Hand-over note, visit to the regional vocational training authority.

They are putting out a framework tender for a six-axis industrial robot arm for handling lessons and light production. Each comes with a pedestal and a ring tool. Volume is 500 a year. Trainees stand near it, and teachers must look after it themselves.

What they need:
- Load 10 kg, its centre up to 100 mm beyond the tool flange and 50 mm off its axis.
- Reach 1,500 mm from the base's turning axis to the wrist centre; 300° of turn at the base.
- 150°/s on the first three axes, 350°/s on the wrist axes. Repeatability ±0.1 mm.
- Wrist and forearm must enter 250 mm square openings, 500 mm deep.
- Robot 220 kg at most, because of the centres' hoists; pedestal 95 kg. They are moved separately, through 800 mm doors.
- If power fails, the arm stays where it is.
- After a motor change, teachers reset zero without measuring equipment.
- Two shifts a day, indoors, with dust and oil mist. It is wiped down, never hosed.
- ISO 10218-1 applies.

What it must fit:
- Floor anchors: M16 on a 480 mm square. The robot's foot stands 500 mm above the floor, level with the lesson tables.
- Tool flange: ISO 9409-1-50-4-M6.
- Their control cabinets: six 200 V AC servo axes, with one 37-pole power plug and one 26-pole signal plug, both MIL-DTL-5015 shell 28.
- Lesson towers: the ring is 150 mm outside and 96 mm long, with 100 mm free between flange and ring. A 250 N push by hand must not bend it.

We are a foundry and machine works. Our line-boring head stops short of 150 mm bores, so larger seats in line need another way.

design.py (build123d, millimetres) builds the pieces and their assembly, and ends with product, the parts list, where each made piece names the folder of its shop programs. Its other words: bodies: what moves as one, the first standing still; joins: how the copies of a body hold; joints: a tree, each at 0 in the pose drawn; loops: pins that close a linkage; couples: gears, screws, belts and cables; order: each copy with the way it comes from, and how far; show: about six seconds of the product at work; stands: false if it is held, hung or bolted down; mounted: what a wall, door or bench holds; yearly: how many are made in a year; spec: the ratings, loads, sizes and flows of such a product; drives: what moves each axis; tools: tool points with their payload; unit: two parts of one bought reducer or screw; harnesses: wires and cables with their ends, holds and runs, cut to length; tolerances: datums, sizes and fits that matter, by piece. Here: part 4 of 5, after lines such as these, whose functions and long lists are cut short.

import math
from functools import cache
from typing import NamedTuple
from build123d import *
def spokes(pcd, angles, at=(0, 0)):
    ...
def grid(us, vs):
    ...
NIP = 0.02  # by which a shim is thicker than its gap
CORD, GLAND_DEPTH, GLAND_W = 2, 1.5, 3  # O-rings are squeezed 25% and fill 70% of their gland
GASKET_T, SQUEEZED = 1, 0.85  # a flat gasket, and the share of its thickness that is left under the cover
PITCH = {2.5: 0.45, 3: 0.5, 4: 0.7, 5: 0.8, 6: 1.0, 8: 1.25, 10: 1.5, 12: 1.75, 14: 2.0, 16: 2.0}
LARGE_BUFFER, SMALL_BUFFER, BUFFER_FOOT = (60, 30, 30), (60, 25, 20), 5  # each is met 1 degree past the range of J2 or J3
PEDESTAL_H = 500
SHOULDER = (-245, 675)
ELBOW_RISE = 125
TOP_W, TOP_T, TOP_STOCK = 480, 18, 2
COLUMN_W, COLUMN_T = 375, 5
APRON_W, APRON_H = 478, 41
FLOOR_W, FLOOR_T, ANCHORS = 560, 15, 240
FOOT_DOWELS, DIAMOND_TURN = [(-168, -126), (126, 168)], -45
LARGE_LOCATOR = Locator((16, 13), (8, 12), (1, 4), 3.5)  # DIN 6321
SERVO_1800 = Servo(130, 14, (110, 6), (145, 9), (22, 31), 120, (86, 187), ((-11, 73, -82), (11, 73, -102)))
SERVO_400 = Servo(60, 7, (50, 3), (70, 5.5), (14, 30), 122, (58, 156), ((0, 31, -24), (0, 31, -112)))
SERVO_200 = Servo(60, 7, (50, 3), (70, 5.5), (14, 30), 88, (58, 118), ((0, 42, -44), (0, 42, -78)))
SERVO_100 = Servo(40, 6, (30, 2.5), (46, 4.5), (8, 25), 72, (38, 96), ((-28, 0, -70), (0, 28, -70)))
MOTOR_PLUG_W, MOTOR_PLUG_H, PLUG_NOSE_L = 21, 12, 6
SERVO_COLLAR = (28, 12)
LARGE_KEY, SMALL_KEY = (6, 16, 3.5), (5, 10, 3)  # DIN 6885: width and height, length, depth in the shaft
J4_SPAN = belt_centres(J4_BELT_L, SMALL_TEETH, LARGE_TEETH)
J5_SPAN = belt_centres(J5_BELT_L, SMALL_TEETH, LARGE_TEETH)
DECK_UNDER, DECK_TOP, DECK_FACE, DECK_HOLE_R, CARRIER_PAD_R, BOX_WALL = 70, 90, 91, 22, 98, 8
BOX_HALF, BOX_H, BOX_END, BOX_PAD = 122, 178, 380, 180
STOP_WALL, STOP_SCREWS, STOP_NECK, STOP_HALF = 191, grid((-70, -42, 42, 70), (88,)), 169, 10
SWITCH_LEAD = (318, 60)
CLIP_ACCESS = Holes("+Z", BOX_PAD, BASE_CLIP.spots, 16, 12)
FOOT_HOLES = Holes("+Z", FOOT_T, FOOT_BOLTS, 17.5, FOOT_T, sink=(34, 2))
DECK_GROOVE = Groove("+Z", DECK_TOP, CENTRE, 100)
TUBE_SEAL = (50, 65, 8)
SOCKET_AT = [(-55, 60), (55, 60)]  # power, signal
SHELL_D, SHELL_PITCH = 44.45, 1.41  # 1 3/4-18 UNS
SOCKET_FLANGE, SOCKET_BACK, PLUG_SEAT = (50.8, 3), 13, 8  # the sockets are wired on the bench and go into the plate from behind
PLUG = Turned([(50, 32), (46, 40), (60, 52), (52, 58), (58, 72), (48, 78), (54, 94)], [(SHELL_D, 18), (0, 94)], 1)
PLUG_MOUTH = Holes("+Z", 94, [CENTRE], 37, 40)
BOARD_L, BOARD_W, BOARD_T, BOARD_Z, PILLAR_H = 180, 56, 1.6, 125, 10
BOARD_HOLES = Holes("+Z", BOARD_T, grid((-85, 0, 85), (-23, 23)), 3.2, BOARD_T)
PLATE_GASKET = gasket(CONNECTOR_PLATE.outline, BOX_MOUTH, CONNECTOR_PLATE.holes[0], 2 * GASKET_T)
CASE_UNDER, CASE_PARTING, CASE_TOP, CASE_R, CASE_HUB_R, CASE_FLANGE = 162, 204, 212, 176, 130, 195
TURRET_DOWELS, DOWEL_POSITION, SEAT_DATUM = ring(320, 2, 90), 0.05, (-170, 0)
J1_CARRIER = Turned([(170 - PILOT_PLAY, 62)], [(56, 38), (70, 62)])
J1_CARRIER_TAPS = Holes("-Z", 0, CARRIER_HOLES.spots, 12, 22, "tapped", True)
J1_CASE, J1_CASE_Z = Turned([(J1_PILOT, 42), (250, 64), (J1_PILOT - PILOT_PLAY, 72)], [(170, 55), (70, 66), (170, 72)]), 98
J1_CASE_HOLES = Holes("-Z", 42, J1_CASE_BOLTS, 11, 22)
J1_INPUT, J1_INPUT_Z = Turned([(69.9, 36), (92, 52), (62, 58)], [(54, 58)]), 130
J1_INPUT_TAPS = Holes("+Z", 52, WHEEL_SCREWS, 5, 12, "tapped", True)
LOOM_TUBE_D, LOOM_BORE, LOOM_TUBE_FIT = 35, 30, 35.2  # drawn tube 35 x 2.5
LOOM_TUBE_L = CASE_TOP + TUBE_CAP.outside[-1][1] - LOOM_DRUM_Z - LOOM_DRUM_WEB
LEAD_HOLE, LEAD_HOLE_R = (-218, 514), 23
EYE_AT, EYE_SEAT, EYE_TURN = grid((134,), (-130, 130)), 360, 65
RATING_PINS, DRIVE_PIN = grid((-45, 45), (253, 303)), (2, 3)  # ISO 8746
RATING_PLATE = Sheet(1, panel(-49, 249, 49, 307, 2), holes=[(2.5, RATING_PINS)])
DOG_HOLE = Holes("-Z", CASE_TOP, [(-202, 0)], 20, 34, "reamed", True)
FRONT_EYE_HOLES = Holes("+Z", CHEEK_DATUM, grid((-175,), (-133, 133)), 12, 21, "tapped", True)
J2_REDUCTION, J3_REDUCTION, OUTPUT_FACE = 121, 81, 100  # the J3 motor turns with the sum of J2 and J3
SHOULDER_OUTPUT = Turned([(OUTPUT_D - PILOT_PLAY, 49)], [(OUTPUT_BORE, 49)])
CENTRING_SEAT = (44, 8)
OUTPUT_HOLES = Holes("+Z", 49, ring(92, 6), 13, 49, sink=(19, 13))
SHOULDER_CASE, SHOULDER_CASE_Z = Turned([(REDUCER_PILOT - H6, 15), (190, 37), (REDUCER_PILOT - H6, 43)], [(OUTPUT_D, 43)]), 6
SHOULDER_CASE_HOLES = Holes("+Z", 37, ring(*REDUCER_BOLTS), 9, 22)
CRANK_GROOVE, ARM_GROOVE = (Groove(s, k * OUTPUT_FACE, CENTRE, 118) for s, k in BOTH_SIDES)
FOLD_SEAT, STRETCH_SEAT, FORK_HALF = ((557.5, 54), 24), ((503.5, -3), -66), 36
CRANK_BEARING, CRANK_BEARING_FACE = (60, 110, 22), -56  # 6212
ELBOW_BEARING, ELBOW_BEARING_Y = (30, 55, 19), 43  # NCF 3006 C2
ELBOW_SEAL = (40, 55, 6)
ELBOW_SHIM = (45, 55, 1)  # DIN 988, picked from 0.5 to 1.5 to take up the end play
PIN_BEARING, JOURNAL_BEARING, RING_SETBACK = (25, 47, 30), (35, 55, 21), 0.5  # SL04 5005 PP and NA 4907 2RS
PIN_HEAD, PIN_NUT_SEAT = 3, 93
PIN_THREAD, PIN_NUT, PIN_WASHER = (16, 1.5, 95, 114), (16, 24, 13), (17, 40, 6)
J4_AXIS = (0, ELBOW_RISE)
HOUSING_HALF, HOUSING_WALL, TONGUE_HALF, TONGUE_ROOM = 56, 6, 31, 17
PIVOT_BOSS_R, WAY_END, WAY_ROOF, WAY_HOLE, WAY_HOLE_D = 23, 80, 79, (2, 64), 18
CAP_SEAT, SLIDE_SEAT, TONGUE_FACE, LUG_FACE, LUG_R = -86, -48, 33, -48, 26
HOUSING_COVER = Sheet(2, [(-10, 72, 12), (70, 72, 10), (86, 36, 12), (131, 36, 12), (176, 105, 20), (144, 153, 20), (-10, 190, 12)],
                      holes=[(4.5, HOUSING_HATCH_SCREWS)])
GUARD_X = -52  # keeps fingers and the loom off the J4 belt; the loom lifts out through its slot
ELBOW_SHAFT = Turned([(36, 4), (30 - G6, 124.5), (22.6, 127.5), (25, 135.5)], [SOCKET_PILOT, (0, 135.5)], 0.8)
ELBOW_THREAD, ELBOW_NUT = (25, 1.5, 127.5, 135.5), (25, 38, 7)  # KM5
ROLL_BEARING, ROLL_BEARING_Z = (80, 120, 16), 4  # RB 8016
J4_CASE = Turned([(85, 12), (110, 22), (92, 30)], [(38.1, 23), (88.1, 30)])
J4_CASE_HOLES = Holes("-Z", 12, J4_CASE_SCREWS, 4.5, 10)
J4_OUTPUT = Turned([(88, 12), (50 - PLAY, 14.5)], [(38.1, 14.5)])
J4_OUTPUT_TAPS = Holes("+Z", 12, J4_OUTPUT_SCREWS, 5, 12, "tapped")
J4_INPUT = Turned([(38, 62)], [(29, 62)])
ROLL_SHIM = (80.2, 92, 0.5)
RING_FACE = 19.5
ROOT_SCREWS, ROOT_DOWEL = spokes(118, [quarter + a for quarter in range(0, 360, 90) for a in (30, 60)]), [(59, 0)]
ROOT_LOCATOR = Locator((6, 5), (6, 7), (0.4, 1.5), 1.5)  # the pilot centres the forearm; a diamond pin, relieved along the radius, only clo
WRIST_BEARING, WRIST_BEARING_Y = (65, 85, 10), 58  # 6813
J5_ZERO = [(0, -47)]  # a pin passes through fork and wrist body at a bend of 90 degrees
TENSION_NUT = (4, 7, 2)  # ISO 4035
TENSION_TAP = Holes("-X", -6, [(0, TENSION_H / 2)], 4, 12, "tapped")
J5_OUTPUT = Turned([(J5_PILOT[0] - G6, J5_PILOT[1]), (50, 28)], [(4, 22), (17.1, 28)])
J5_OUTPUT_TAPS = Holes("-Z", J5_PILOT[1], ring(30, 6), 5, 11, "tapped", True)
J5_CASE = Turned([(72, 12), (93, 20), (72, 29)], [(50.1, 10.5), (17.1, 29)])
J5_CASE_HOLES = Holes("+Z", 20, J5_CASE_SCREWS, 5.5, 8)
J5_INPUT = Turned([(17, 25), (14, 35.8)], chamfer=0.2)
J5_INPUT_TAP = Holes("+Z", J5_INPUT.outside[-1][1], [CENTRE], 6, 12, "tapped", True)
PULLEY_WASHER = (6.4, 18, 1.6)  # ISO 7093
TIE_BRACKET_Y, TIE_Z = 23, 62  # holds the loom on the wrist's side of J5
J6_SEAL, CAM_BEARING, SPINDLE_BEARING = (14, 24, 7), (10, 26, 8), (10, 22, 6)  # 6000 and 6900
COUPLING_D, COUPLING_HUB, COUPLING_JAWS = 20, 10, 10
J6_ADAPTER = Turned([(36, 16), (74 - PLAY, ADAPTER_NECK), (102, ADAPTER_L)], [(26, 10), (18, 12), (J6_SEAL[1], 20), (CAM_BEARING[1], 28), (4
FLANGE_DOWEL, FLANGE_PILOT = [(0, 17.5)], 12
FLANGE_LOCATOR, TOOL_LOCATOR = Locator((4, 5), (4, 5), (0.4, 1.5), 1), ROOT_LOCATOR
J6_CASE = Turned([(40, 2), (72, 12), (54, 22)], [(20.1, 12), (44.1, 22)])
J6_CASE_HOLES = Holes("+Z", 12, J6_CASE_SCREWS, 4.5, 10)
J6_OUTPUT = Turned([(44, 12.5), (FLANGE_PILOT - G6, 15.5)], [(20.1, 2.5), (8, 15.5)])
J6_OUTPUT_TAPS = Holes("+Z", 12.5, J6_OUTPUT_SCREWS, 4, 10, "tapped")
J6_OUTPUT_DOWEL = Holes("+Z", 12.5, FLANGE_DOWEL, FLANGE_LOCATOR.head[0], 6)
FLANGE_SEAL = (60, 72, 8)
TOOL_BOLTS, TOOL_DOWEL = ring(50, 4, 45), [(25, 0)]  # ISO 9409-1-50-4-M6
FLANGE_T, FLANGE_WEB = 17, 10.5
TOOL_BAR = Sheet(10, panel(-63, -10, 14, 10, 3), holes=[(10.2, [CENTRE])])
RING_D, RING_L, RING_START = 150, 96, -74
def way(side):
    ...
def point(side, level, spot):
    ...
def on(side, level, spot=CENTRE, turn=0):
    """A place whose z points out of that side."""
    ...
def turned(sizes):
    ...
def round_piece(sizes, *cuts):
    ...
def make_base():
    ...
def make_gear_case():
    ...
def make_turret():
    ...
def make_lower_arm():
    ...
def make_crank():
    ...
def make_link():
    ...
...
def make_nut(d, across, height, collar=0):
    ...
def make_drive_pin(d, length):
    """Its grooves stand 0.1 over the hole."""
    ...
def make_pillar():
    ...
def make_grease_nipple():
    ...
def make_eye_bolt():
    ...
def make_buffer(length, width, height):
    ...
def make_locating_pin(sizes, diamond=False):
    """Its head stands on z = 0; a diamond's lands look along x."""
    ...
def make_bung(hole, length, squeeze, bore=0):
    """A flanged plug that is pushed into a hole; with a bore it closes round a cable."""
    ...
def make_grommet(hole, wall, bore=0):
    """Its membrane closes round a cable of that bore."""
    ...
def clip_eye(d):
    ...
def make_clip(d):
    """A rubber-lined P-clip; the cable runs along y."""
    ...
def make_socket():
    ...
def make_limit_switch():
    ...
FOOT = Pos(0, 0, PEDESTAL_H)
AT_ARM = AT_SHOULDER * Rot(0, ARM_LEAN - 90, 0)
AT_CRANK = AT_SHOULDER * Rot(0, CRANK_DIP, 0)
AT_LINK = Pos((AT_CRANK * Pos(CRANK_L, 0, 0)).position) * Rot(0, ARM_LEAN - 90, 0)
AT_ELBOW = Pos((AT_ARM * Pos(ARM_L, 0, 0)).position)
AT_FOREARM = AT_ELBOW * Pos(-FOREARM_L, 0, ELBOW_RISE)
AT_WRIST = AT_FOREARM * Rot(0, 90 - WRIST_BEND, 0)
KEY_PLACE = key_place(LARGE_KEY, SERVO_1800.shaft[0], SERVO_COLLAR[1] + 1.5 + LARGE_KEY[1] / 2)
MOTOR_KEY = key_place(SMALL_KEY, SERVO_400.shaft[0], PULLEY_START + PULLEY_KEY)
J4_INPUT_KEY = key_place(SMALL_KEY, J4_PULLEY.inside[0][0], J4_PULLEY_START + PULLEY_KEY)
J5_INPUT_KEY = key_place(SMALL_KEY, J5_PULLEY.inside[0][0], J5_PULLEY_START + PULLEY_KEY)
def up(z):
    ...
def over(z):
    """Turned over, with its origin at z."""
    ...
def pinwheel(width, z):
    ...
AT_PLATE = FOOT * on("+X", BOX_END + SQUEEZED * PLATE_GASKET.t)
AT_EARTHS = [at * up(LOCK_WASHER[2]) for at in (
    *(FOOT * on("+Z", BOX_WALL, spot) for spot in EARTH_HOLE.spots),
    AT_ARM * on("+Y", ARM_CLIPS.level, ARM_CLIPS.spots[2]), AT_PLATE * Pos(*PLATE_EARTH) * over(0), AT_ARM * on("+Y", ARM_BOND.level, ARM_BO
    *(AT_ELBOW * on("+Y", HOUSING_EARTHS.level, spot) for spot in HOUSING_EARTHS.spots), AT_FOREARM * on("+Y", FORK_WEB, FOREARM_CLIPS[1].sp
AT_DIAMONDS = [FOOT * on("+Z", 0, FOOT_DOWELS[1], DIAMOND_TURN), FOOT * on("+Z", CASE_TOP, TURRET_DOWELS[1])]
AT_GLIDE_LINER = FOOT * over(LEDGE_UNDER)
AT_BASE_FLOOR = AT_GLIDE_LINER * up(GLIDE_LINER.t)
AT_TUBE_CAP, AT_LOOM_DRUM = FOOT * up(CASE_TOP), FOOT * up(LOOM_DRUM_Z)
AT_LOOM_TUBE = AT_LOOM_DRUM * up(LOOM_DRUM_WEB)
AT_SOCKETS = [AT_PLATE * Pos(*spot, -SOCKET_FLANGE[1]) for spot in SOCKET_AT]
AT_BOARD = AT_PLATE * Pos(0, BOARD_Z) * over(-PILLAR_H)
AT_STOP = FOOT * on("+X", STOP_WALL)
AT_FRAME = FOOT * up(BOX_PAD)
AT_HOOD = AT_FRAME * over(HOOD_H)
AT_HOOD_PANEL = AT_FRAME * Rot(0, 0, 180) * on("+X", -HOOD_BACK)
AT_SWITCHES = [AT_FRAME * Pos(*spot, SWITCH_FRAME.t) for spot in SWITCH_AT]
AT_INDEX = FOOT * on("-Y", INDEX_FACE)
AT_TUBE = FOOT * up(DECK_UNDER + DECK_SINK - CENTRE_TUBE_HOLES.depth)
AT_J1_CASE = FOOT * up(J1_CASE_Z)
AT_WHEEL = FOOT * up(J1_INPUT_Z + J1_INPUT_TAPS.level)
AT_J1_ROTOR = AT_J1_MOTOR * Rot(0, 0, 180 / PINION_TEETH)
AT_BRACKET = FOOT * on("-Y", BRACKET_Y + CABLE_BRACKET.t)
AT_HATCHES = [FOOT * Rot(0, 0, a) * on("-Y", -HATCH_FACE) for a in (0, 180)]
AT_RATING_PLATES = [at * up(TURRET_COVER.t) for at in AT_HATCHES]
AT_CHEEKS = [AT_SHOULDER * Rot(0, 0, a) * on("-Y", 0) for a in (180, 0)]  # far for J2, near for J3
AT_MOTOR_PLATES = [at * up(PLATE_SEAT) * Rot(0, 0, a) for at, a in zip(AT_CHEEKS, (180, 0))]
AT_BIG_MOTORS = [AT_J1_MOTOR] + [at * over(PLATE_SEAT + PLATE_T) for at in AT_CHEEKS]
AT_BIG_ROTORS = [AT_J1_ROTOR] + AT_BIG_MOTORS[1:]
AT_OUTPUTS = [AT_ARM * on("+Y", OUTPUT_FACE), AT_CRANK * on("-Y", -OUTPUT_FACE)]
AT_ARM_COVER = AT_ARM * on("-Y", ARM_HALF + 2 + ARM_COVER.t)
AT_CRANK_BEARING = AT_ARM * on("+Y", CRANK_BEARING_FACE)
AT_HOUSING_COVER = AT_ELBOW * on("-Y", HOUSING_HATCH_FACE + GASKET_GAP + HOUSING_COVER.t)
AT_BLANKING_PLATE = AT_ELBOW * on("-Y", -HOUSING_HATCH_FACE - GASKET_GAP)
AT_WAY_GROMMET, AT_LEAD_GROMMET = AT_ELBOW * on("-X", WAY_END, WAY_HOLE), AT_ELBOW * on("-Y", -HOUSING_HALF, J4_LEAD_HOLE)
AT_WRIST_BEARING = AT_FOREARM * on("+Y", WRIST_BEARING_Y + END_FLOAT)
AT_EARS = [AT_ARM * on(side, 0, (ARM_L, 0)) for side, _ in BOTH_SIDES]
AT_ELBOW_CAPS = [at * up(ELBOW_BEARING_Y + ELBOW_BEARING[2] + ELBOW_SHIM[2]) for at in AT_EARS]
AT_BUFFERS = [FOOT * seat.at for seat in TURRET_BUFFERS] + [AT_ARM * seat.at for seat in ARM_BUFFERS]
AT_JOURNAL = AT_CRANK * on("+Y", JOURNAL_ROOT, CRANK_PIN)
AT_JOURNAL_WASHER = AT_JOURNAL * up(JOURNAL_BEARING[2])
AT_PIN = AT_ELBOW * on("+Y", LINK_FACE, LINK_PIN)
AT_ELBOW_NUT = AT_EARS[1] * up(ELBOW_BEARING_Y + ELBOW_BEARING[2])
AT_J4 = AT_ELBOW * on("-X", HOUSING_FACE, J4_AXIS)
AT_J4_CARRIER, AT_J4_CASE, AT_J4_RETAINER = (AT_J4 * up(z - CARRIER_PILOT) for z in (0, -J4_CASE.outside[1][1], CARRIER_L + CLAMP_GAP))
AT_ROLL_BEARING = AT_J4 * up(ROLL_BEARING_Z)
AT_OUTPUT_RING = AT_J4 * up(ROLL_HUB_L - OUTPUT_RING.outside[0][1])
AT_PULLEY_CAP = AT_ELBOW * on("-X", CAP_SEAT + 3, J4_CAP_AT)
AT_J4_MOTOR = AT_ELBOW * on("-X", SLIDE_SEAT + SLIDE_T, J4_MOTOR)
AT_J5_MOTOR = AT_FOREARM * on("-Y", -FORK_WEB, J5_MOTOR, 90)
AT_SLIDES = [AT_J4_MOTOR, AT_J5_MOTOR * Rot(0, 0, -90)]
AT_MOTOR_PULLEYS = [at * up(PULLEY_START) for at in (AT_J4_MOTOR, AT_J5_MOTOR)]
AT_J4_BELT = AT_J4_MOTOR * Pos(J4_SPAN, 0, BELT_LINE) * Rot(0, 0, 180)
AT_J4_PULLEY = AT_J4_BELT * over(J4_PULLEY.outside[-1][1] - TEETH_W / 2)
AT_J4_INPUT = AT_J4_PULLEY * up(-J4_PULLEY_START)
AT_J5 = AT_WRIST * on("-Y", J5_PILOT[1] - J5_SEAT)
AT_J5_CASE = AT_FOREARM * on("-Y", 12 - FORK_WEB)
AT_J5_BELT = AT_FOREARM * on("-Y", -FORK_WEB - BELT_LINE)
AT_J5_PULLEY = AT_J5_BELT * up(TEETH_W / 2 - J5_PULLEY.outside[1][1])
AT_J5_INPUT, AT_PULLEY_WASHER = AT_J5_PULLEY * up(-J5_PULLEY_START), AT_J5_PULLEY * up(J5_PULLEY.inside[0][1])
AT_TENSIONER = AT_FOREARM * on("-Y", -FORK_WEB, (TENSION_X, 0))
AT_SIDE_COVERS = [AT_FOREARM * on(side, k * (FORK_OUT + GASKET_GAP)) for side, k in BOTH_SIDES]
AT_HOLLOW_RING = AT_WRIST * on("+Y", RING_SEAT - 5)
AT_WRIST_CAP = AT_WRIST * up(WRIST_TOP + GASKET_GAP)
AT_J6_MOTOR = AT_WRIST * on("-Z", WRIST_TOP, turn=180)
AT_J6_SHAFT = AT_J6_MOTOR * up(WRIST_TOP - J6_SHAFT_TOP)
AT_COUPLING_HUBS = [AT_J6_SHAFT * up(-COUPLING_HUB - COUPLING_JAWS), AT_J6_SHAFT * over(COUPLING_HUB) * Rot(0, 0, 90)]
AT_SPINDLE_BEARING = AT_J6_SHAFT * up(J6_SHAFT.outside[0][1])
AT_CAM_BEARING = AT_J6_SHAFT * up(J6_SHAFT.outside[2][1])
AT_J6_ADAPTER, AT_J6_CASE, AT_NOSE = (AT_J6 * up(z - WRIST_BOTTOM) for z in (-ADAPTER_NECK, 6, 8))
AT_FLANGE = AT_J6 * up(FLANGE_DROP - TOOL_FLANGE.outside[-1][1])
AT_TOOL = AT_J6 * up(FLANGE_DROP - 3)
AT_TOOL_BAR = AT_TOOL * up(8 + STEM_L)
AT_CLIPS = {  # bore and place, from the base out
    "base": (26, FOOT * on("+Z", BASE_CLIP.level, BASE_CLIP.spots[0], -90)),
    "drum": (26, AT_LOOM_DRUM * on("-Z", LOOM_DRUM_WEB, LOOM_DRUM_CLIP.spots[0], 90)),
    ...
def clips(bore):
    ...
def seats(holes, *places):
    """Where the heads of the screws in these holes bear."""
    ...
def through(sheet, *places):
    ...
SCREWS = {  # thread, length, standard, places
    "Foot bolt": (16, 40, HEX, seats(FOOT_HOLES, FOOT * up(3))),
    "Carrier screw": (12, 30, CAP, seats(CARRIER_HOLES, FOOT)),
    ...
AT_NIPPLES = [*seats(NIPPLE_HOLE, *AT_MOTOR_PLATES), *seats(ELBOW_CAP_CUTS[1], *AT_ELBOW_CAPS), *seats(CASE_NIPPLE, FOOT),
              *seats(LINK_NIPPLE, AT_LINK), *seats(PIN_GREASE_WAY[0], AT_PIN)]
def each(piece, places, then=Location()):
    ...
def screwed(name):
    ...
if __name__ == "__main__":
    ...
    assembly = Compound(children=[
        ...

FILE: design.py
        *each(make_column_plate(), pinwheel(COLUMN_W, FLOOR_T)),  # Column plate
        up(PEDESTAL_H - TOP_T) * make_top_plate(),  # Top plate-1
        *each(make_apron(), pinwheel(APRON_W, PEDESTAL_H - TOP_T - APRON_H)),  # Apron
        FOOT * make_base(),  # Base-1
        *each(rod(30, 0, 3, 17), seats(FOOT_HOLES, FOOT)),  # Foot washer
        FOOT * Pos(*FOOT_DOWELS[0]) * make_locating_pin(LARGE_LOCATOR),  # Foot dowel-1
        *each(make_locating_pin(LARGE_LOCATOR, diamond=True), AT_DIAMONDS),  # Diamond dowel
        AT_GLIDE_LINER * make_glide_liner(),  # Glide liner-1
        AT_BASE_FLOOR * make_base_floor(),  # Base floor-1
        AT_TUBE * make_centre_tube(),  # Centre tube-1
        AT_TUBE * up(10.4) * make_o_ring(46.5),  # Tube O-ring-1
        FOOT * up(DECK_TOP - GLAND_DEPTH / 2) * make_o_ring(DECK_GROOVE.d),  # Deck O-ring-1
        AT_STOP * make_stop_bar(),  # Stop bar-1
        FOOT * up(STOP_NECK) * make_slot_seal(),  # Slot seal-1
        seats(CLIP_ACCESS, FOOT)[0] * make_grommet(CLIP_ACCESS.d, BOX_PAD - BOX_H + BOX_WALL),  # Blind grommet-1
        seats(DOG_HOLE, FOOT * up(DOG_HOLE.depth))[0] * make_stop_dog(),  # Stop dog-1
        *each(make_buffer(*LARGE_BUFFER), AT_BUFFERS[:2]),  # J2 buffer
        *each(make_buffer(*SMALL_BUFFER), AT_BUFFERS[2:]),  # J3 buffer
        AT_INDEX * make_index_block(),  # Index block-1
        AT_FRAME * make_switch_frame(),  # Switch frame-1
        *each(make_limit_switch(), AT_SWITCHES),  # Limit switch
        AT_FRAME * Pos(*SWITCH_LEAD) * make_grommet(16, BOX_PAD - BOX_H + BOX_WALL, 4.3),  # Switch grommet-1
        AT_HOOD * make_switch_hood(),  # Switch hood-1
        AT_HOOD_PANEL * make_hood_panel(),  # Hood panel-1
        *each(make_lock_washer(), AT_EARTHS),  # Lock washer
        AT_PLATE * up(-PLATE_GASKET.t) * make_plate_gasket(),  # Plate gasket-1
        AT_PLATE * make_connector_plate(),  # Connector plate-1
        AT_SOCKETS[0] * make_socket(),  # Socket-1
        AT_SOCKETS[1] * make_socket(),  # Signal socket-1
        AT_SOCKETS[0] * up(PLUG_SEAT) * round_piece(PLUG, PLUG_MOUTH),  # Plug-1
        AT_SOCKETS[1] * up(PLUG_SEAT) * round_piece(PLUG, PLUG_MOUTH),  # Signal plug-1
        *each(make_pillar(), [AT_PLATE * Pos(u, BOARD_Z + v) for u, v in BOARD_HOLES.spots], over(0)),  # Pillar
        AT_BOARD * make_encoder_board(),  # Encoder board-1
        FOOT * up(DECK_TOP) * round_piece(J1_CARRIER, J1_CARRIER_TAPS),  # J1 reducer carrier-1
        AT_J1_CASE * round_piece(J1_CASE, J1_CASE_HOLES),  # J1 reducer case-1
        FOOT * up(J1_INPUT_Z) * round_piece(J1_INPUT, J1_INPUT_TAPS),  # J1 reducer input-1
        AT_WHEEL * make_j1_wheel(),  # J1 wheel-1
        AT_J1_ROTOR * up(SERVO_COLLAR[1]) * make_j1_pinion(),  # J1 pinion-1
        AT_J1_ROTOR * up(32) * make_pinion_washer(),  # Pinion washer-1
        FOOT * make_gear_case(),  # Gear case-1
        FOOT * over(CASE_TOP) * make_lip_seal(TUBE_SEAL),  # Tube seal-1
        FOOT * Pos(*TURRET_DOWELS[0], CASE_TOP) * make_locating_pin(LARGE_LOCATOR),  # Turret dowel-1
        AT_TUBE_CAP * make_tube_cap(),  # Tube cap-1
        AT_LOOM_TUBE * make_loom_tube(),  # Loom tube-1
        AT_LOOM_TUBE * up(LOOM_TUBE_L) * make_bung(LOOM_BORE, 12, 1, 17.5),  # Loom gland-1
        AT_LOOM_DRUM * make_loom_drum(),  # Loom drum-1
        AT_BRACKET * make_cable_bracket(),  # Cable bracket-1
        FOOT * make_turret(),  # Turret-1
        *each(make_turret_cover(), AT_HATCHES),  # Turret cover
        *each(make_rating_plate(), AT_RATING_PLATES),  # Rating plate
        *each(make_drive_pin(*DRIVE_PIN), through(RATING_PLATE, *AT_RATING_PLATES)),  # Drive pin
        AT_HATCHES[0] * make_pointer(),  # Pointer-1
        *each(make_eye_bolt(), [FOOT * on("+Z", EYE_SEAT, spot, EYE_TURN) for spot in EYE_AT] + seats(FRONT_EYE_HOLES, FOOT)),  # Eye bolt
        *each(make_servo_stator(SERVO_1800), AT_BIG_MOTORS),  # Main motor stator
        *each(make_servo_rotor(SERVO_1800), AT_BIG_ROTORS),  # Main motor rotor
        *each(make_key(LARGE_KEY), AT_BIG_ROTORS, KEY_PLACE),  # Key
        AT_CHEEKS[0] * up(OUTPUT_FACE + SHOULDER_CASE_Z) * round_piece(SHOULDER_CASE, SHOULDER_CASE_HOLES),  # J2 reducer case-1
        AT_CHEEKS[1] * up(OUTPUT_FACE + SHOULDER_CASE_Z) * round_piece(SHOULDER_CASE, SHOULDER_CASE_HOLES),  # J3 reducer case-1
        AT_OUTPUTS[0] * round_piece(SHOULDER_OUTPUT, OUTPUT_HOLES),  # J2 reducer output-1
        AT_OUTPUTS[1] * round_piece(SHOULDER_OUTPUT, OUTPUT_HOLES),  # J3 reducer output-1
        *each(make_centring_ring(), AT_OUTPUTS, up(-CENTRING_SEAT[1])),  # Centring ring
        AT_BIG_ROTORS[1] * up(SERVO_COLLAR[1]) * make_input_gear(),  # J2 reducer input-1
        AT_BIG_ROTORS[2] * up(SERVO_COLLAR[1]) * make_input_gear(),  # J3 reducer input-1
        *each(make_motor_plate(), AT_MOTOR_PLATES),  # Motor plate
        FOOT * up(CASE_UNDER + GLAND_W / 2) * make_o_ring(198.5),  # Case O-ring-1
        *each(make_o_ring(159.5), AT_MOTOR_PLATES, up(GLAND_W / 2)),  # Plate O-ring
        *each(make_o_ring(109.5), AT_BIG_MOTORS, up(GLAND_W / 2)),  # Motor O-ring
        *each(make_o_ring(ARM_GROOVE.d), AT_OUTPUTS, up(-GLAND_DEPTH / 2)),  # Output O-ring
        *each(make_grease_nipple(), AT_NIPPLES),  # Grease nipple
        AT_ARM * make_lower_arm(),  # Lower arm-1
        AT_ARM_COVER * make_arm_cover(),  # Arm cover-1
        AT_CRANK_BEARING * make_bearing_ring(CRANK_BEARING, True),  # Crank bearing outer-1
        AT_CRANK_BEARING * make_bearing_ring(CRANK_BEARING, False),  # Crank bearing inner-1
        AT_CRANK * make_crank(),  # Crank-1
        AT_LINK * make_link(),  # Link-1
        AT_JOURNAL * make_narrow_outer_ring(JOURNAL_BEARING),  # Journal bearing outer-1
        AT_JOURNAL * make_bearing_ring(JOURNAL_BEARING, False),  # Journal bearing inner-1
        AT_JOURNAL_WASHER * make_journal_washer(),  # Journal washer-1
        AT_PIN * make_link_pin(),  # Link pin-1
        AT_PIN * up(PIN_HEAD) * make_narrow_outer_ring(PIN_BEARING),  # Pin bearing outer-1
        AT_PIN * up(PIN_HEAD) * make_bearing_ring(PIN_BEARING, False),  # Pin bearing inner-1
        AT_PIN * up(PIN_HEAD + PIN_BEARING[2]) * make_pin_spacer(),  # Pin spacer-1
        AT_PIN * up(PIN_NUT_SEAT) * make_washer(*PIN_WASHER),  # Pin washer-1
        AT_PIN * up(PIN_NUT_SEAT + PIN_WASHER[2]) * make_nut(*PIN_NUT),  # Pin nut-1
        AT_EARS[0] * over(ELBOW_BEARING_Y + ELBOW_BEARING[2] + ELBOW_SHAFT.outside[0][1]) * make_elbow_shaft(),  # Elbow shaft-1
        AT_ELBOW_NUT * make_slotted_nut(*ELBOW_NUT),  # Elbow nut-1
        *each(make_elbow_spacer(), AT_EARS, up(TONGUE_FACE)),  # Elbow spacer
        *each(make_lip_seal(ELBOW_SEAL), AT_EARS, over(FORK_HALF + ELBOW_SEAL[2])),  # Elbow seal
        *each(make_bearing_ring(ELBOW_BEARING, True), AT_EARS, up(ELBOW_BEARING_Y)),  # Elbow bearing outer
        *each(make_bearing_ring(ELBOW_BEARING, False), AT_EARS, up(ELBOW_BEARING_Y)),  # Elbow bearing inner
        *each(rod(ELBOW_SHIM[1] - 0.1, -ELBOW_SHIM[2], 0, ELBOW_SHIM[0]), AT_ELBOW_CAPS),  # Elbow shim
        *each(make_elbow_cap(), AT_ELBOW_CAPS),  # Elbow cap
        AT_ELBOW * make_elbow_housing(),  # Elbow housing-1
        AT_HOUSING_COVER * make_housing_cover(),  # Housing cover-1
        AT_HOUSING_COVER * up(HOUSING_COVER.t) * make_housing_gasket(),  # Housing gasket-1
        AT_BLANKING_PLATE * make_blanking_plate(),  # Blanking plate-1
        AT_BLANKING_PLATE * up(-GASKET_T) * make_blanking_gasket(),  # Blanking gasket-1
        AT_WAY_GROMMET * make_grommet(WAY_HOLE_D, HOUSING_WALL, 11.6),  # Loom grommet-1
        AT_LEAD_GROMMET * make_grommet(24, HOUSING_WALL, 6.8),  # Lead grommet-1
        AT_ELBOW * on("+X", GUARD_X) * make_belt_guard(),  # Belt guard-1
        AT_PULLEY_CAP * make_pulley_cap(),  # Pulley cap-1
        *each(make_motor_slide(), AT_SLIDES),  # Motor slide
        *each(make_motor_pulley(), AT_MOTOR_PULLEYS),  # Motor pulley
        AT_J4_MOTOR * make_servo_stator(SERVO_400),  # J4 motor stator-1
        AT_J4_MOTOR * make_servo_rotor(SERVO_400),  # J4 motor rotor-1
        *each(make_motor_plug(0), [at * plug_seat(SERVO_1800, 0) for at in AT_BIG_MOTORS] + [AT_J4_MOTOR * plug_seat(SERVO_400, 0)]),  # Motor plug
        *each(make_motor_plug(1), [at * plug_seat(SERVO_1800, 1) for at in AT_BIG_MOTORS] + [AT_J4_MOTOR * plug_seat(SERVO_400, 1)]),  # Encoder plug
        *each(make_key(SMALL_KEY), [AT_J4_MOTOR * MOTOR_KEY, AT_J5_MOTOR * MOTOR_KEY, AT_J4_INPUT * J4_INPUT_KEY, AT_J5_INPUT * J5_INPUT_KEY]),  # Pulley key
        AT_J4_BELT * make_belt(J4_SPAN),  # J4 belt-1
        AT_J4_PULLEY * make_j4_pulley(),  # J4 pulley-1
        AT_J4_CASE * round_piece(J4_CASE, J4_CASE_HOLES),  # J4 reducer case-1
        AT_J4 * up(-J4_OUTPUT_TAPS.level) * round_piece(J4_OUTPUT, J4_OUTPUT_TAPS),  # J4 reducer output-1
        AT_J4_INPUT * with_keyseat(turned(J4_INPUT), SMALL_KEY, J4_INPUT_KEY),  # J4 reducer input-1
        AT_J4_CARRIER * make_j4_carrier(),  # J4 carrier-1
        AT_ROLL_BEARING * make_bearing_ring(ROLL_BEARING, True),  # Roll bearing outer-1
        AT_ROLL_BEARING * make_bearing_ring(ROLL_BEARING, False),  # Roll bearing inner-1
        AT_J4 * make_roll_hub(),  # Roll hub-1
        AT_ROLL_BEARING * up(ROLL_BEARING[2]) * make_washer(*ROLL_SHIM[:2], ROLL_SHIM[2] + NIP),  # Roll shim-1
        AT_J4_RETAINER * make_j4_retainer(),  # J4 retainer-1
        AT_OUTPUT_RING * make_output_ring(),  # Output ring-1
        AT_OUTPUT_RING * on("+Z", RING_FACE, ROOT_DOWEL[0], 90) * make_locating_pin(ROOT_LOCATOR, diamond=True),  # Root dowel-1
        AT_OUTPUT_RING * over(RING_FACE) * make_guard_tube(),  # Guard tube-1
        AT_FOREARM * make_forearm(),  # Forearm-1
        *each(make_side_cover(), AT_SIDE_COVERS),  # Side cover
        *each(make_side_gasket(), AT_SIDE_COVERS, up(-GASKET_T)),  # Side gasket
        AT_FOREARM * on("+Y", WRIST_BEARING_Y + WRIST_BEARING[2], J5_ZERO[0]) * make_bung(4, 6, 0.4),  # Zero plug-1
        AT_J5_MOTOR * make_servo_stator(SERVO_200),  # J5 motor stator-1
        AT_J5_MOTOR * make_servo_rotor(SERVO_200),  # J5 motor rotor-1
        AT_TENSIONER * make_tension_block(),  # Tension block-1
        seats(TENSION_TAP, AT_TENSIONER)[0] * make_nut(*TENSION_NUT),  # Tension nut-1
        AT_J5_BELT * make_belt(J5_SPAN),  # J5 belt-1
        AT_J5_PULLEY * make_j5_pulley(),  # J5 pulley-1
        AT_J5_CASE * round_piece(J5_CASE, J5_CASE_HOLES),  # J5 reducer case-1
        AT_J5 * round_piece(J5_OUTPUT, J5_OUTPUT_TAPS),  # J5 reducer output-1
        AT_J5_INPUT * with_keyseat(round_piece(J5_INPUT, J5_INPUT_TAP), SMALL_KEY, J5_INPUT_KEY),  # J5 reducer input-1
        AT_PULLEY_WASHER * make_washer(*PULLEY_WASHER),  # Pulley washer-1
        AT_WRIST_BEARING * make_bearing_ring(WRIST_BEARING, True),  # Wrist bearing outer-1
        AT_WRIST_BEARING * make_bearing_ring(WRIST_BEARING, False),  # Wrist bearing inner-1
        AT_HOLLOW_RING * make_hollow_ring(),  # Hollow ring-1
        AT_WRIST * make_wrist_body(),  # Wrist body-1
        AT_WRIST_CAP * up(-GASKET_T) * make_cap_gasket(),  # Cap gasket-1
        AT_WRIST_CAP * make_wrist_cap(),  # Wrist cap-1
        AT_WRIST * on("-Y", TIE_BRACKET_Y) * make_tie_bracket(),  # Tie bracket-1
        AT_J6_MOTOR * make_servo_stator(SERVO_100),  # J6 motor stator-1
        AT_J6_MOTOR * make_servo_rotor(SERVO_100),  # J6 motor rotor-1
        *each(make_coupling_hub(), AT_COUPLING_HUBS),  # Coupling hub
        AT_J6_SHAFT * up(-COUPLING_JAWS) * make_spider(),  # Spider-1
        AT_J6_SHAFT * make_j6_shaft(),  # J6 shaft-1
        AT_SPINDLE_BEARING * make_bearing_ring(SPINDLE_BEARING, True),  # Spindle bearing outer-1
        AT_SPINDLE_BEARING * make_bearing_ring(SPINDLE_BEARING, False),  # Spindle bearing inner-1
        AT_CAM_BEARING * make_bearing_ring(CAM_BEARING, True),  # Cam bearing outer-1
        AT_CAM_BEARING * make_bearing_ring(CAM_BEARING, False),  # Cam bearing inner-1
        AT_J6_ADAPTER * up(J6_ADAPTER.inside[1][1]) * make_lip_seal(J6_SEAL),  # J6 seal-1
        AT_J6_ADAPTER * over(J6_ADAPTER.inside[0][1]) * make_spindle_tube(),  # Spindle tube-1
        AT_J6_ADAPTER * make_j6_adapter(),  # J6 adapter-1
        AT_J6_CASE * round_piece(J6_CASE, J6_CASE_HOLES),  # J6 reducer case-1
        AT_J6_CASE * up(12.5) * round_piece(J6_OUTPUT, J6_OUTPUT_TAPS, J6_OUTPUT_DOWEL),  # J6 reducer output-1
        AT_CAM_BEARING * up(CAM_BEARING[2]) * make_j6_input(),  # J6 reducer input-1
        AT_NOSE * make_nose(),  # Nose-1
        AT_NOSE * up(GLAND_DEPTH / 2) * make_o_ring(73),  # Nose O-ring-1
        AT_NOSE * over(32) * make_lip_seal(FLANGE_SEAL),  # Flange seal-1
        AT_FLANGE * make_tool_flange(),  # Tool flange-1
        AT_FLANGE * on("-Z", 0, FLANGE_DOWEL[0]) * make_locating_pin(FLANGE_LOCATOR, diamond=True),  # Flange dowel-1
        AT_FLANGE * on("+Z", FLANGE_T, TOOL_DOWEL[0], 90) * make_locating_pin(TOOL_LOCATOR, diamond=True),  # Tool dowel-1
        AT_TOOL * make_tool_disc(),  # Tool disc-1
        AT_TOOL * up(1) * make_tool_stem(),  # Tool stem-1
        AT_TOOL_BAR * make_tool_bar(),  # Tool bar-1

        AT_TOOL_BAR * on("+X", RING_START, (0, TOOL_BAR.t + RING_D / 2)) * make_tool_ring(),  # Tool ring-1
        *each(make_clip(31), clips(31)),  # Clip 31
        *each(make_clip(26), clips(26)),  # Clip 26
        *each(make_clip(18), clips(18)),  # Clip 18
        *each(make_clip(12), clips(12)),  # Clip 12
        *each(make_clip(9), clips(9)),  # Clip 9
        *each(make_clip(7), clips(7)),  # Clip 7
        *screwed("Foot bolt"),  # Foot bolt
        *screwed("Carrier screw"),  # Carrier screw
        *screwed("Tube screw"),  # Tube screw
        *screwed("Deck plug"),  # Deck plug
        *screwed("Drain plug"),  # Drain plug
        *screwed("Floor screw"),  # Floor screw
        *screwed("Tube cap screw"),  # Tube cap screw
        *screwed("Drum set screw"),  # Drum set screw
        *screwed("Vent plug"),  # Vent plug
        *screwed("Grease plug"),  # Grease plug
        *screwed("Stop screw"),  # Stop screw
        *screwed("Frame screw"),  # Frame screw
        *screwed("Switch screw"),  # Switch screw
        *screwed("Hood screw"),  # Hood screw
        *screwed("Index screw"),  # Index screw
        *screwed("Earth screw"),  # Earth screw
        *screwed("Plate screw"),  # Plate screw
        *screwed("Socket screw"),  # Socket screw
        *screwed("Board screw"),  # Board screw
        *screwed("Clip screw"),  # Clip screw
        *screwed("Wheel screw"),  # Wheel screw
        *screwed("J1 case screw"),  # J1 case screw
        *screwed("Turret screw"),  # Turret screw
        *screwed("Motor screw"),  # Motor screw
        *screwed("Pinion screw"),  # Pinion screw
        *screwed("Input gear screw"),  # Input gear screw
        *screwed("Buffer screw"),  # Buffer screw
        *screwed("Journal screw"),  # Journal screw
        *screwed("Bracket screw"),  # Bracket screw
        *screwed("Hatch screw"),  # Hatch screw
        *screwed("Pointer screw"),  # Pointer screw
        *screwed("Output screw"),  # Output screw
        *screwed("Reducer screw"),  # Reducer screw
        *screwed("Vent screw"),  # Vent screw
        *screwed("Elbow cap screw"),  # Elbow cap screw
        *screwed("Arm cover screw"),  # Arm cover screw
        *screwed("Housing cover screw"),  # Housing cover screw
        *screwed("Blanking screw"),  # Blanking screw
        *screwed("Guard screw"),  # Guard screw
        *screwed("Pulley cap screw"),  # Pulley cap screw
        *screwed("J4 carrier screw"),  # J4 carrier screw
        *screwed("J4 case screw"),  # J4 case screw
        *screwed("Roll hub screw"),  # Roll hub screw
        *screwed("Output ring screw"),  # Output ring screw
        *screwed("Root screw"),  # Root screw
        *screwed("Small motor screw"),  # Small motor screw
        *screwed("Slide screw"),  # Slide screw
        *screwed("Tension block screw"),  # Tension block screw
        *screwed("Tension screw"),  # Tension screw
        *screwed("Pulley set screw"),  # Pulley set screw
        *screwed("Pulley end screw"),  # Pulley end screw
        *screwed("Tie bracket screw"),  # Tie bracket screw
        *screwed("Coupling screw"),  # Coupling screw
        *screwed("Shaft end screw"),  # Shaft end screw
        *screwed("J5 case screw"),  # J5 case screw
        *screwed("J5 output screw"),  # J5 output screw
        *screwed("Hollow ring screw"),  # Hollow ring screw
        *screwed("Cover screw"),  # Cover screw
        *screwed("Wrist cap screw"),  # Wrist cap screw
        *screwed("J6 motor screw"),  # J6 motor screw
        *screwed("J6 case screw"),  # J6 case screw
        *screwed("Nose screw"),  # Nose screw
        *screwed("Flange screw"),  # Flange screw
        *screwed("Tool screw"),  # Tool screw
    ])


# ---------------------------------------------------------------- copies and steps

def some(name, count):
    return [f"{name}-{k + 1}" for k in range(count)]


def screws(name, part=1, of=1):
    """The copies of a screw, or one of their equal shares."""
    names = some(name, len(SCREWS[name][3]))
    return names[(part - 1) * len(names) // of:part * len(names) // of]


def all_screws(*names):
    return [copy for name in names for copy in screws(name)]


def tapped(holes):
    return [{"male": False, "d": holes.d, "pitch": PITCH[holes.d], "from": list(mouth), "to": list(mouth - way(holes.side) * holes.depth)}
            for mouth in (point(holes.side, holes.level, spot) for spot in holes.spots)]


def stud(d, length):
    return [{"male": True, "d": d, "pitch": PITCH[d], "from": [0, 0, 0], "to": [0, 0, -length]}]


def fine_thread(male, d, pitch, start, end):
    return [{"male": male, "d": d, "pitch": pitch, "from": [0, 0, start], "to": [0, 0, end]}]


def coupling(male, start):
    d, length = PLUG.inside[0]
    return fine_thread(male, d, SHELL_PITCH, start, start + length)


def made(material, finish, *names):
    return {name: {"folder": name.lower().replace(" ", "_"), "material": material, "finish": finish} for name in names}


def bought(what, grams, finish="steel", material="steel", **more):
    return {"bought": what, "grams": grams, "finish": finish, "material": material, **more}


def bought_bearing(name, what, outer, inner):
    return {f"{name} bearing outer": bought(what, outer), f"{name} bearing inner": bought(what, inner)}


def toward(at, local=(0, 0, 1)):
    return [round(c, 6) for c in (at * Pos(*local)).position - at.position]


def hinge(name, on_body, moves, at, limits=None):
    return {"name": name, "type": "hinge", "on": on_body, "moves": moves, "at": list(at.position), "axis": toward(at), **({"range": limits} if limits else {})}


def put(copies, side=None, travel=60):
    step = {"put": [copies] if isinstance(copies, str) else copies}
    return {**step, "from": list(way(side)) if isinstance(side, str) else side, "travel": travel} if side else step


def group(name, *steps):
    return {"group": name, "steps": list(steps)}


def clip_copy(name):
    bore = AT_CLIPS[name][0]
    return f"Clip {bore}-{[n for n in AT_CLIPS if AT_CLIPS[n][0] == bore].index(name) + 1}"


def clipped(*names):
    return [copy for name in names for copy in (clip_copy(name), f"Clip screw-{list(AT_CLIPS).index(name) + 1}")]


def put_clips(*names):
    return [put(copy, toward(AT_CLIPS[name][1]), 130) for name in names for copy in clipped(name)]


def hook_clip(name):
    """A clip that goes in through a hatch and then slides under its rim."""
    (clip, screw), at = clipped(name), AT_CLIPS[name][1]
    return [{"put": [clip], "path": [toward(at, move) for move in ((0, 0, 4), (-20, 0, 0), (0, 0, 130))]}, put(screw, toward(at), 130)]


def bearing(name, k=1):
    return [f"{name} bearing outer-{k}", f"{name} bearing inner-{k}"]


def motor(name, k=1):
    return [f"{name} motor stator-{k}", f"{name} motor rotor-{k}"]


def reducer(name):
    return [f"{name} reducer {part}-1" for part in ("case", "output", "input")]


def shoulder_steps(k, side):
    rotor = AT_BIG_ROTORS[k]
    return [
        put(f"Output O-ring-{k}", side, 130),
        put([f"J{k + 1} reducer case-1", f"J{k + 1} reducer output-1"], side, 130), put(screws("Output screw", k, 2), side, 140),
        group(f"motor plate {k}", put(f"Motor plate-{k}"), put(f"Plate O-ring-{k}", toward(rotor)), put(f"Motor O-ring-{k + 1}", side),
              put(f"Grease nipple-{k}", side)),
        put(f"@motor plate {k}", side, 90), put(screws("Reducer screw", k, 2), side, 120),
        group(f"shoulder motor {k}", put(motor("Main", k + 1)), put(f"Key-{k + 1}", toward(rotor, (1, 0, 0)), 80),
              put(f"J{k + 1} reducer input-1", toward(rotor)), put(f"Input gear screw-{k}", toward(rotor))),
        put(f"@shoulder motor {k}", side, 120), put(screws("Motor screw", k + 1, 3), side, 220)]


def ear_steps(k, side):
    return [put(f"Elbow seal-{k}", side), put(f"Elbow spacer-{k}", side), put(bearing("Elbow", k), side)]


def cap_steps(k, side):
    return [put(f"Elbow shim-{k}", side), put(f"Elbow cap-{k}", side), put(screws("Elbow cap screw", k, 2), side), put(f"Grease nipple-{k + 2}", side)]


def buffer_steps(copy, k):
    return [put(copy, toward(AT_BUFFERS[k - 1]), 100), put(screws("Buffer screw", k, 4), toward(AT_BUFFERS[k - 1]), 100)]


def earthed(*numbers):
    return [f"{name}-{k}" for k in numbers for name in ("Lock washer", "Earth screw")]


def one_by_one(name, travel=40):
    return [put(copy, toward(at), travel) for copy, at in zip(screws(name), SCREWS[name][3])]


def set_screw_steps(k, at):
    return [put(copy, toward(at, side)) for copy, side in zip(screws("Pulley set screw", k, 3), ((1, 0, 0), (0, 1, 0)))]


def hub_steps(k, side):
    return [put(f"Coupling hub-{k}", side), put(f"Coupling screw-{k}", toward(AT_COUPLING_HUBS[k - 1], (1, 0, 0)))]


def belt_motor(name, k, at):
    return group(f"{name} motor", put(motor(name)), put(f"Motor slide-{k}", toward(at)),
                 put(screws("Small motor screw", k, 2), toward(at, (0, 0, -1)), 180), put(f"Pulley key-{k}", toward(at, (1, 0, 0))),
                 put(f"Motor pulley-{k}", toward(at)), *set_screw_steps(k, at))


# ---------------------------------------------------------------- wiring
# The controller stands in a cabinet of its own, with the breaker and fuses of every rail;
# its stop button opens the drives' contactor and lets the brakes fall.
#   200 V three-phase from six servo amplifiers, by the power cable, Socket-1 and the loom:
#       J1, J2, J3 8.2 A (peak 25), J4 2.4 A (7.2), J5 1.5 A (4.6), J6 1.1 A (3.3), each with its own earth
#   protective earth, by the power cable and Socket-1, to the earth screw in the base; bonds go on to the connector plate,
#       and from casting to casting to the lower arm, the elbow housing and the forearm; the J6 motor earths the wrist body through its bare seat
#   24 V 4 A from six brake outputs, the same way: J1, J2, J3 0.8 A; J4, J5, J6 0.35 A
#   5 V 0.7 A from the amplifiers' encoder inputs, by two pairs of the signal cable, the signal socket, the signal lead and the encoder board:
#       six absolute encoders, 80 mA each, each with a screened RS-485 pair in the loom; 0.2 V is lost to the farthest
#   FG: each encoder screen, from its motor through the board to the connector plate and to the screen of the signal cable
#   3.6 V from the board's cell keeps the encoders' turn counts while the controller is off
#   24 V 20 mA safety input, by the signal cable: both J1 overtravel switches in series, on the switch lead
AXES = range(1, 7)
MOTORS = {  # copy, frame, place, phase current, phase wire, brake current
    **{k: (f"Main motor stator-{k}", SERVO_1800, AT_BIG_MOTORS[k - 1], 8.2, "AWG16", 0.8) for k in (1, 2, 3)},
    4: ("J4 motor stator-1", SERVO_400, AT_J4_MOTOR, 2.4, "AWG22", 0.35),
    5: ("J5 motor stator-1", SERVO_200, AT_J5_MOTOR, 1.5, "AWG22", 0.35),
    6: ("J6 motor stator-1", SERVO_100, AT_J6_MOTOR, 1.1, "AWG22", 0.35),
}
OPEN_MOTORS = (1, 2, 3, 4)
WRIST_MOTORS, WRIST_CLIPS = (5, 6), ("roll", "forearm", "fork", "ring")
ENCODER_AMPS, SWITCH_AMPS = 0.08, 0.02
MOTOR_PINS = {"U": "red", "V": "white", "W": "black", "PE": "green-yellow", "BRAKE": "yellow", "BRAKE_0V": "brown"}
PAIR_COLOURS = ("red", "black", "orange", "grey", "blue", "violet")
INLINE_PLUGS = {"wrist power": ("Mini-Fit 2x6", -8), "wrist encoders": ("Micro-Fit 2x7", 9)}  # behind the elbow's cover: the J4 belt passes over them
BASE_SOCKETS, BASE_PLUGS = ["Socket-1", "Signal socket-1"], ["Plug-1", "Signal plug-1"]
SWITCH_NETS = ["OT_OUT", "OT_LINK", "OT_BACK"]
SIGNAL_NETS = [*["+5V", "GND"] * 2, *(f"SD{k}_{line}" for k in AXES for line in "AB"), *SWITCH_NETS[::2], "FG", "FG"]
CONTACT_PITCH, EARTH_CUP = 5, (0, -18)
J1_COIL = [(45, 135, 22), (315, 130, 19), (405, 85, 21), (585, 66, 37), (630, 65, 40)]
J5_COIL = [(80, 80, -34), (0, 86, -49), (-34, 86, -34), (-49, 86, 0), (-34, 86, 34), (0, 86, 49), (60, 85, 48), (92, 83, 34), (106, 81, 2),
           (92, 79, -30), (60, 78, -43), (0, 77, -39), (-28, 77, -28)]
FLOOR_WAY = [(496, 553), (558, 510), (604, 448), (646, 372), (672, 285), (705, 140), (780, 42), (900, 20)]


def encoder_nets(k):
    return ["+5V", "GND", "VBAT", "GND", f"SD{k}_A", f"SD{k}_B", "FG"]


def placed(at, x, y, z):
    return [round(c, 2) for c in (at * Pos(x, y, z)).position]


def led(at, *points):
    return [placed(at, *p) for p in points]


def coil(*stations):
    """Points 45 degrees apart on a coil through stations (angle, radius, level)."""
    points = []
    for a, b in zip(stations, stations[1:]):
        count = round(abs(b[0] - a[0]) / 45)
        for angle, r, level in ([p + (q - p) * k / count for p, q in zip(a, b)] for k in range(count)):
            points.append((*spokes(2 * r, [angle])[0], level))
    return points


def in_clip(name):
    bore, at = AT_CLIPS[name]
    return {"by": clip_copy(name), "at": placed(at, *clip_eye(bore)), "along": toward(at, (0, 1, 0))}


def breakout(at, where, along):
    return {"at": placed(at, *where), "along": toward(at, tuple(Vector(along).normalized()))}


def solder_cups(k, across):
    at, row = AT_SOCKETS[k - 1], [CONTACT_PITCH * (n - (across - 1) / 2) for n in range(across)]
    return {"on": BASE_SOCKETS[k - 1], "by": "solder", "at": placed(at, 0, 0, -SOCKET_BACK), "out": toward(at, (0, 0, -1)),
            "pins": {str(n + 1): placed(at, u, v, -SOCKET_BACK) for n, (u, v) in enumerate(grid(row, row))}}


def on_board(number):
    return {"board": "Encoder board-1", "ref": f"J{number}", "keyed": "numbered sleeve and staggered length"}


def plugs_of(k):
    return [f"Motor plug-{k}", f"Encoder plug-{k}"]


def motor_end(k, n):
    """Motor k's power plug (n = 0) or encoder plug (n = 1)."""
    copy, servo, at = MOTORS[k][:3]
    out, row = ((0, 0, 1), (n, 1 - n, 0)) if servo is SERVO_100 else ((0, 1, 0), (0, 0, 1))
    sealed = {"drawn": plugs_of(k)[n]} if k in OPEN_MOTORS else {}
    mouth = Vector(servo.sockets[n]) + Vector(out) * MOTOR_PLUG_H * bool(sealed)
    return {"on": copy, "by": ("Mini-Fit 2x3", "Micro-Fit 2x4")[n], "at": placed(at, *mouth), "out": toward(at, out), "row": toward(at, row),
            "fitted_in_place": True, **sealed}


def motor_wires(k, start, end):
    """start and end: a plug's name and the number of pins before this motor's."""
    amps, size, brake = MOTORS[k][3:]
    loads = [(size, amps)] * 3 + [(size, 0)] + [("AWG24", brake)] * 2
    return [[net if net == "PE" else f"J{k}_{net}", *(f"{plug}.{first + n + 1}" for plug, first in (start, end)), f"{wire} PTFE flex 600 V {colour}", load]
            for n, ((net, colour), (wire, load)) in enumerate(zip(MOTOR_PINS.items(), loads))]


def encoder_cable(k, start, end):
    """The seventh core is the screen's drain wire."""
    return {"kind": "3x2x0.08 screened robot cable", "from": start[0], "to": end[0],
            "cores": [[net, str(start[1] + n + 1), str(end[1] + n + 1), colour, ENCODER_AMPS if n < 2 else 0.01]
                      for n, (net, colour) in enumerate(zip(encoder_nets(k), (*PAIR_COLOURS, "screen")))]}


def motor_ends(axes):
    return {f"{name}{k}": motor_end(k, n) for k in axes for n, name in enumerate(("motor", "encoder"))}


def inline_ends(out, other):
    return {name: {"body": "elbow", "by": kind, "at": placed(AT_ELBOW, 122, y, ELBOW_RISE), "out": [out, 0, 0], "row": [0, 0, 1],
                   "mates": f"{other}.{name}", "fitted_in_place": True}
            for name, (kind, y) in INLINE_PLUGS.items()}


def earth_tag(k, out):
    at = AT_EARTHS[k - 1]
    return {"on": f"Earth screw-{k}", "by": "ring M5", "at": placed(at, 0, 0, 0), "out": toward(at, out), "row": toward(at)}


def earth_wire(start, end, size="AWG16"):
    return ["PE", f"{start}.1", f"{end}.1", f"{size} PTFE flex 600 V green-yellow", 0]


def covered(cover, *via):
    return {"via": list(via), "cover": cover}


def tails(k, power, encoder):
    """From a motor's breakout to its two plugs."""
    return [covered("sleeve", f"split{k}", *power, f"motor{k}"), [f"split{k}", *encoder, f"encoder{k}"]]


def floor_cable(name, k, kind, amps):
    *droop, end = ([x, SOCKET_AT[k - 1][0], z] for x, z in FLOOR_WAY)
    return {"name": name,
            "ends": {"plug": {"on": BASE_SOCKETS[k - 1], "drawn": BASE_PLUGS[k - 1], "by": "heavy-duty", "out": [1, 0, 0],
                              "at": placed(AT_SOCKETS[k - 1], 0, 0, PLUG_SEAT + PLUG_MOUTH.level - PLUG_MOUTH.depth)},
                     "cabinet": {"by": "open", "at": end, "out": [-1, 0, 0]}},
            "runs": [covered("conduit 26", "plug", 790, *droop, "cabinet")],
            "cables": [{"kind": kind, "from": "plug", "to": "cabinet", "amps": amps}]}


# J1 and J5 are crossed in greased coils that wind on drums. Along J4 the fine-stranded wires and the cables twist, loose and without a cover.
HARNESSES = [
    {"name": "Loom", "after": "Switch grommet-1",
     "ends": {"power": solder_cups(1, 6), **{f"board{k}": on_board(k + 1) for k in AXES}, **motor_ends(OPEN_MOTORS), **inline_ends(1, "Wrist loom"),
              "base earth": earth_tag(3, (0, -1, 0)), "arm earth": earth_tag(4, (-1, 0, 0)),
              "arm bond": earth_tag(6, (1, 0, 0)), "elbow earth": earth_tag(7, (0, 1, 0))},
     "holds": {**{name: in_clip(name) for name in AT_CLIPS if name not in WRIST_CLIPS},
               "box": breakout(FOOT, (275, -48, 68), (1, -0.2, 0.2)), "crown": breakout(FOOT, (-14, 0, 296), (-1, 0, 1)),
               "split1": breakout(FOOT, (50, -135, 304), (1, -0.7, 0)),
               **{f"split{k}": breakout(FOOT, (SHOULDER[0], 236 * s, 544), (-0.1, 0.6 * s, 1)) for k, s in ((2, 1), (3, -1))},
               "split4": breakout(AT_ELBOW, (98, -101, 42), (-0.8, -0.4, 0.6))},
     "runs": [
         covered("ties", "power", 92, "box"), *(["box", 102 + 3 * (k - 2) ** 2, f"board{k}"] for k in AXES),
         # a service loop lets the connector plate lie 200 mm in front of the box
         covered("braid", "box", 300, *led(FOOT, (240, 5, 68), (242, 60, 62), (272, 85, 50), (297, 50, 40), (275, 8, 40)), "base"),
         ["base", 105, placed(FOOT, 275, 25, 20), "base earth"],
         covered("conduit 19", "base", 1300, *led(FOOT, (165, 14, 32), *coil(*J1_COIL)), "drum"),
         covered("braid", "drum", 330, *led(FOOT, (24, -54, 36), (32, -30, 32), (18, -8, 36), (0, 2, 62), (0, 0, 220)), "turret"),
         covered("braid", "turret", 38, "crown", 48, "hose foot"),
         covered("braid", "crown", 185, *led(FOOT, (-20, -40, 330), (0, -90, 315)), "split1"), *tails(1, [80], [108]),
         *(covered("sleeve", "crown", 260, placed(FOOT, -45, 90 * s, 385), cheek, 208, placed(FOOT, LEAD_HOLE[0], 175 * s, LEAD_HOLE[1] - 8), f"split{k}")
           for k, s, cheek in ((2, 1, "far cheek"), (3, -1, "near cheek"))),
         *tails(2, [50], [61]), *tails(3, [50], [61]),
         covered("conduit 23", "hose foot", 790,
                 *led(FOOT, (-160, -6, 432), (-263, -6, 478), (-315, -6, 528), (-333, -6, 590), (-315, -6, 660), (-250, -6, 765)), "hose head"),
         ["hose head", 118, "arm earth"], ["arm", 120, "arm bond"], ["elbow", 55, "elbow earth"],
         covered("braid", "hose head", 151, "arm", 400, *led(AT_ELBOW, (-60, 0, -15), (-10, 0, 45)), "elbow"),
         covered("sleeve", "elbow", 135, *led(AT_ELBOW, (127, -22, 58), (116, -56, 44)), "split4"), *tails(4, [138], [52]),
         *(["elbow", 150, placed(AT_ELBOW, 168, y, 98), name] for name, (_, y) in INLINE_PLUGS.items())],
     "wires": [earth_wire("base earth", "arm earth"), earth_wire("arm bond", "elbow earth"),
               *(wire for k in AXES for wire in motor_wires(k, ("power", 6 * (k - 1)), ("wrist power", 6 * (k - 5)) if k in WRIST_MOTORS else (f"motor{k}", 0)))],
     "cables": [encoder_cable(k, (f"board{k}", 0), ("wrist encoders", 7 * (k - 5)) if k in WRIST_MOTORS else (f"encoder{k}", 0)) for k in AXES]},
    {"name": "Wrist loom", "after": "Switch grommet-1",
     "ends": {**inline_ends(-1, "Loom"), **motor_ends(WRIST_MOTORS), "elbow bond": earth_tag(8, (1, 0, 0)), "forearm earth": earth_tag(9, (1, 0, 0))},
     "holds": {**{name: in_clip(name) for name in WRIST_CLIPS},
               "front": breakout(AT_FOREARM, (298, 46, 36), (-0.4, 1, 0)), "split5": breakout(AT_FOREARM, (197, 48, 0), (0, -1, 0)),
               "split6": {"tie": "Tie bracket-1", **breakout(AT_WRIST, (0, TIE_BRACKET_Y + 3, TIE_Z), (0, 0, 1))}},
     "runs": [
         *([name, 45, "roll"] for name in INLINE_PLUGS),
         ["roll", 546, placed(AT_ELBOW, -50, *J4_AXIS), placed(AT_ELBOW, -170, *J4_AXIS), "forearm"],
         covered("braid", "forearm", 69, "front", 135, placed(AT_FOREARM, 245, 78, 18), "split5"), *tails(5, [85], [50]),
         covered("braid", "front", 159, placed(AT_FOREARM, 260, 76, 30), "fork"),
         ["roll", 60, "elbow bond"], ["front", 130, "forearm earth"],
         covered("braid", "fork", 630, *led(AT_FOREARM, *J5_COIL), "ring"),
         covered("braid", "ring", 188, *led(AT_WRIST, (-25, 80, 20), (0, 84, 22), (15, 78, 4), (6, 60, -10), (-5, 42, -4), (-6, 28, 28)), "split6"), *tails(6, [66], [49])],
     "wires": [earth_wire("elbow bond", "forearm earth", "AWG20"),
               *(wire for k in WRIST_MOTORS for wire in motor_wires(k, ("wrist power", 6 * (k - 5)), (f"motor{k}", 0)))],
     "cables": [encoder_cable(k, ("wrist encoders", 7 * (k - 5)), (f"encoder{k}", 0)) for k in WRIST_MOTORS]},
    {"name": "Earth lead", "after": "Earth screw-1",
     "ends": {"supply": {"on": "Socket-1", "by": "solder", "at": placed(AT_SOCKETS[0], *EARTH_CUP, -SOCKET_BACK), "out": [-1, 0, 0]},
              "frame": earth_tag(1, (-1, 0, 0))},
     "runs": [["supply", 280, *led(FOOT, (310, -45, 30), (240, -45, 22), (222, -80, 20), (260, -100, 15)), "frame"]],
     "wires": [earth_wire("supply", "frame")]},
    {"name": "Plate bond", "after": "Earth screw-2",
     "ends": {"plate": earth_tag(5, (0, 1, 0)), "frame": earth_tag(2, (0, -1, 0))},
     "runs": [["plate", 280, *led(FOOT, (355, 0, 35), (315, -25, 18), (275, -20, 15), (275, 10, 15), (320, 35, 13)), "frame"]],
     "wires": [earth_wire("plate", "frame")]},
    {"name": "Signal lead", "after": "Encoder board-1",
     "ends": {"socket": solder_cups(2, 5), "board": on_board(1)},
     "runs": [covered("twisted", "socket", 110, placed(FOOT, 320, 60, 85), "board")],
     "wires": [[net, f"socket.{n + 1}", f"board.{n + 1}", f"AWG24 {PAIR_COLOURS[n % 6]}", len(AXES) * ENCODER_AMPS / 2 if n < 4 else SWITCH_AMPS]
               for n, net in enumerate(SIGNAL_NETS)]},
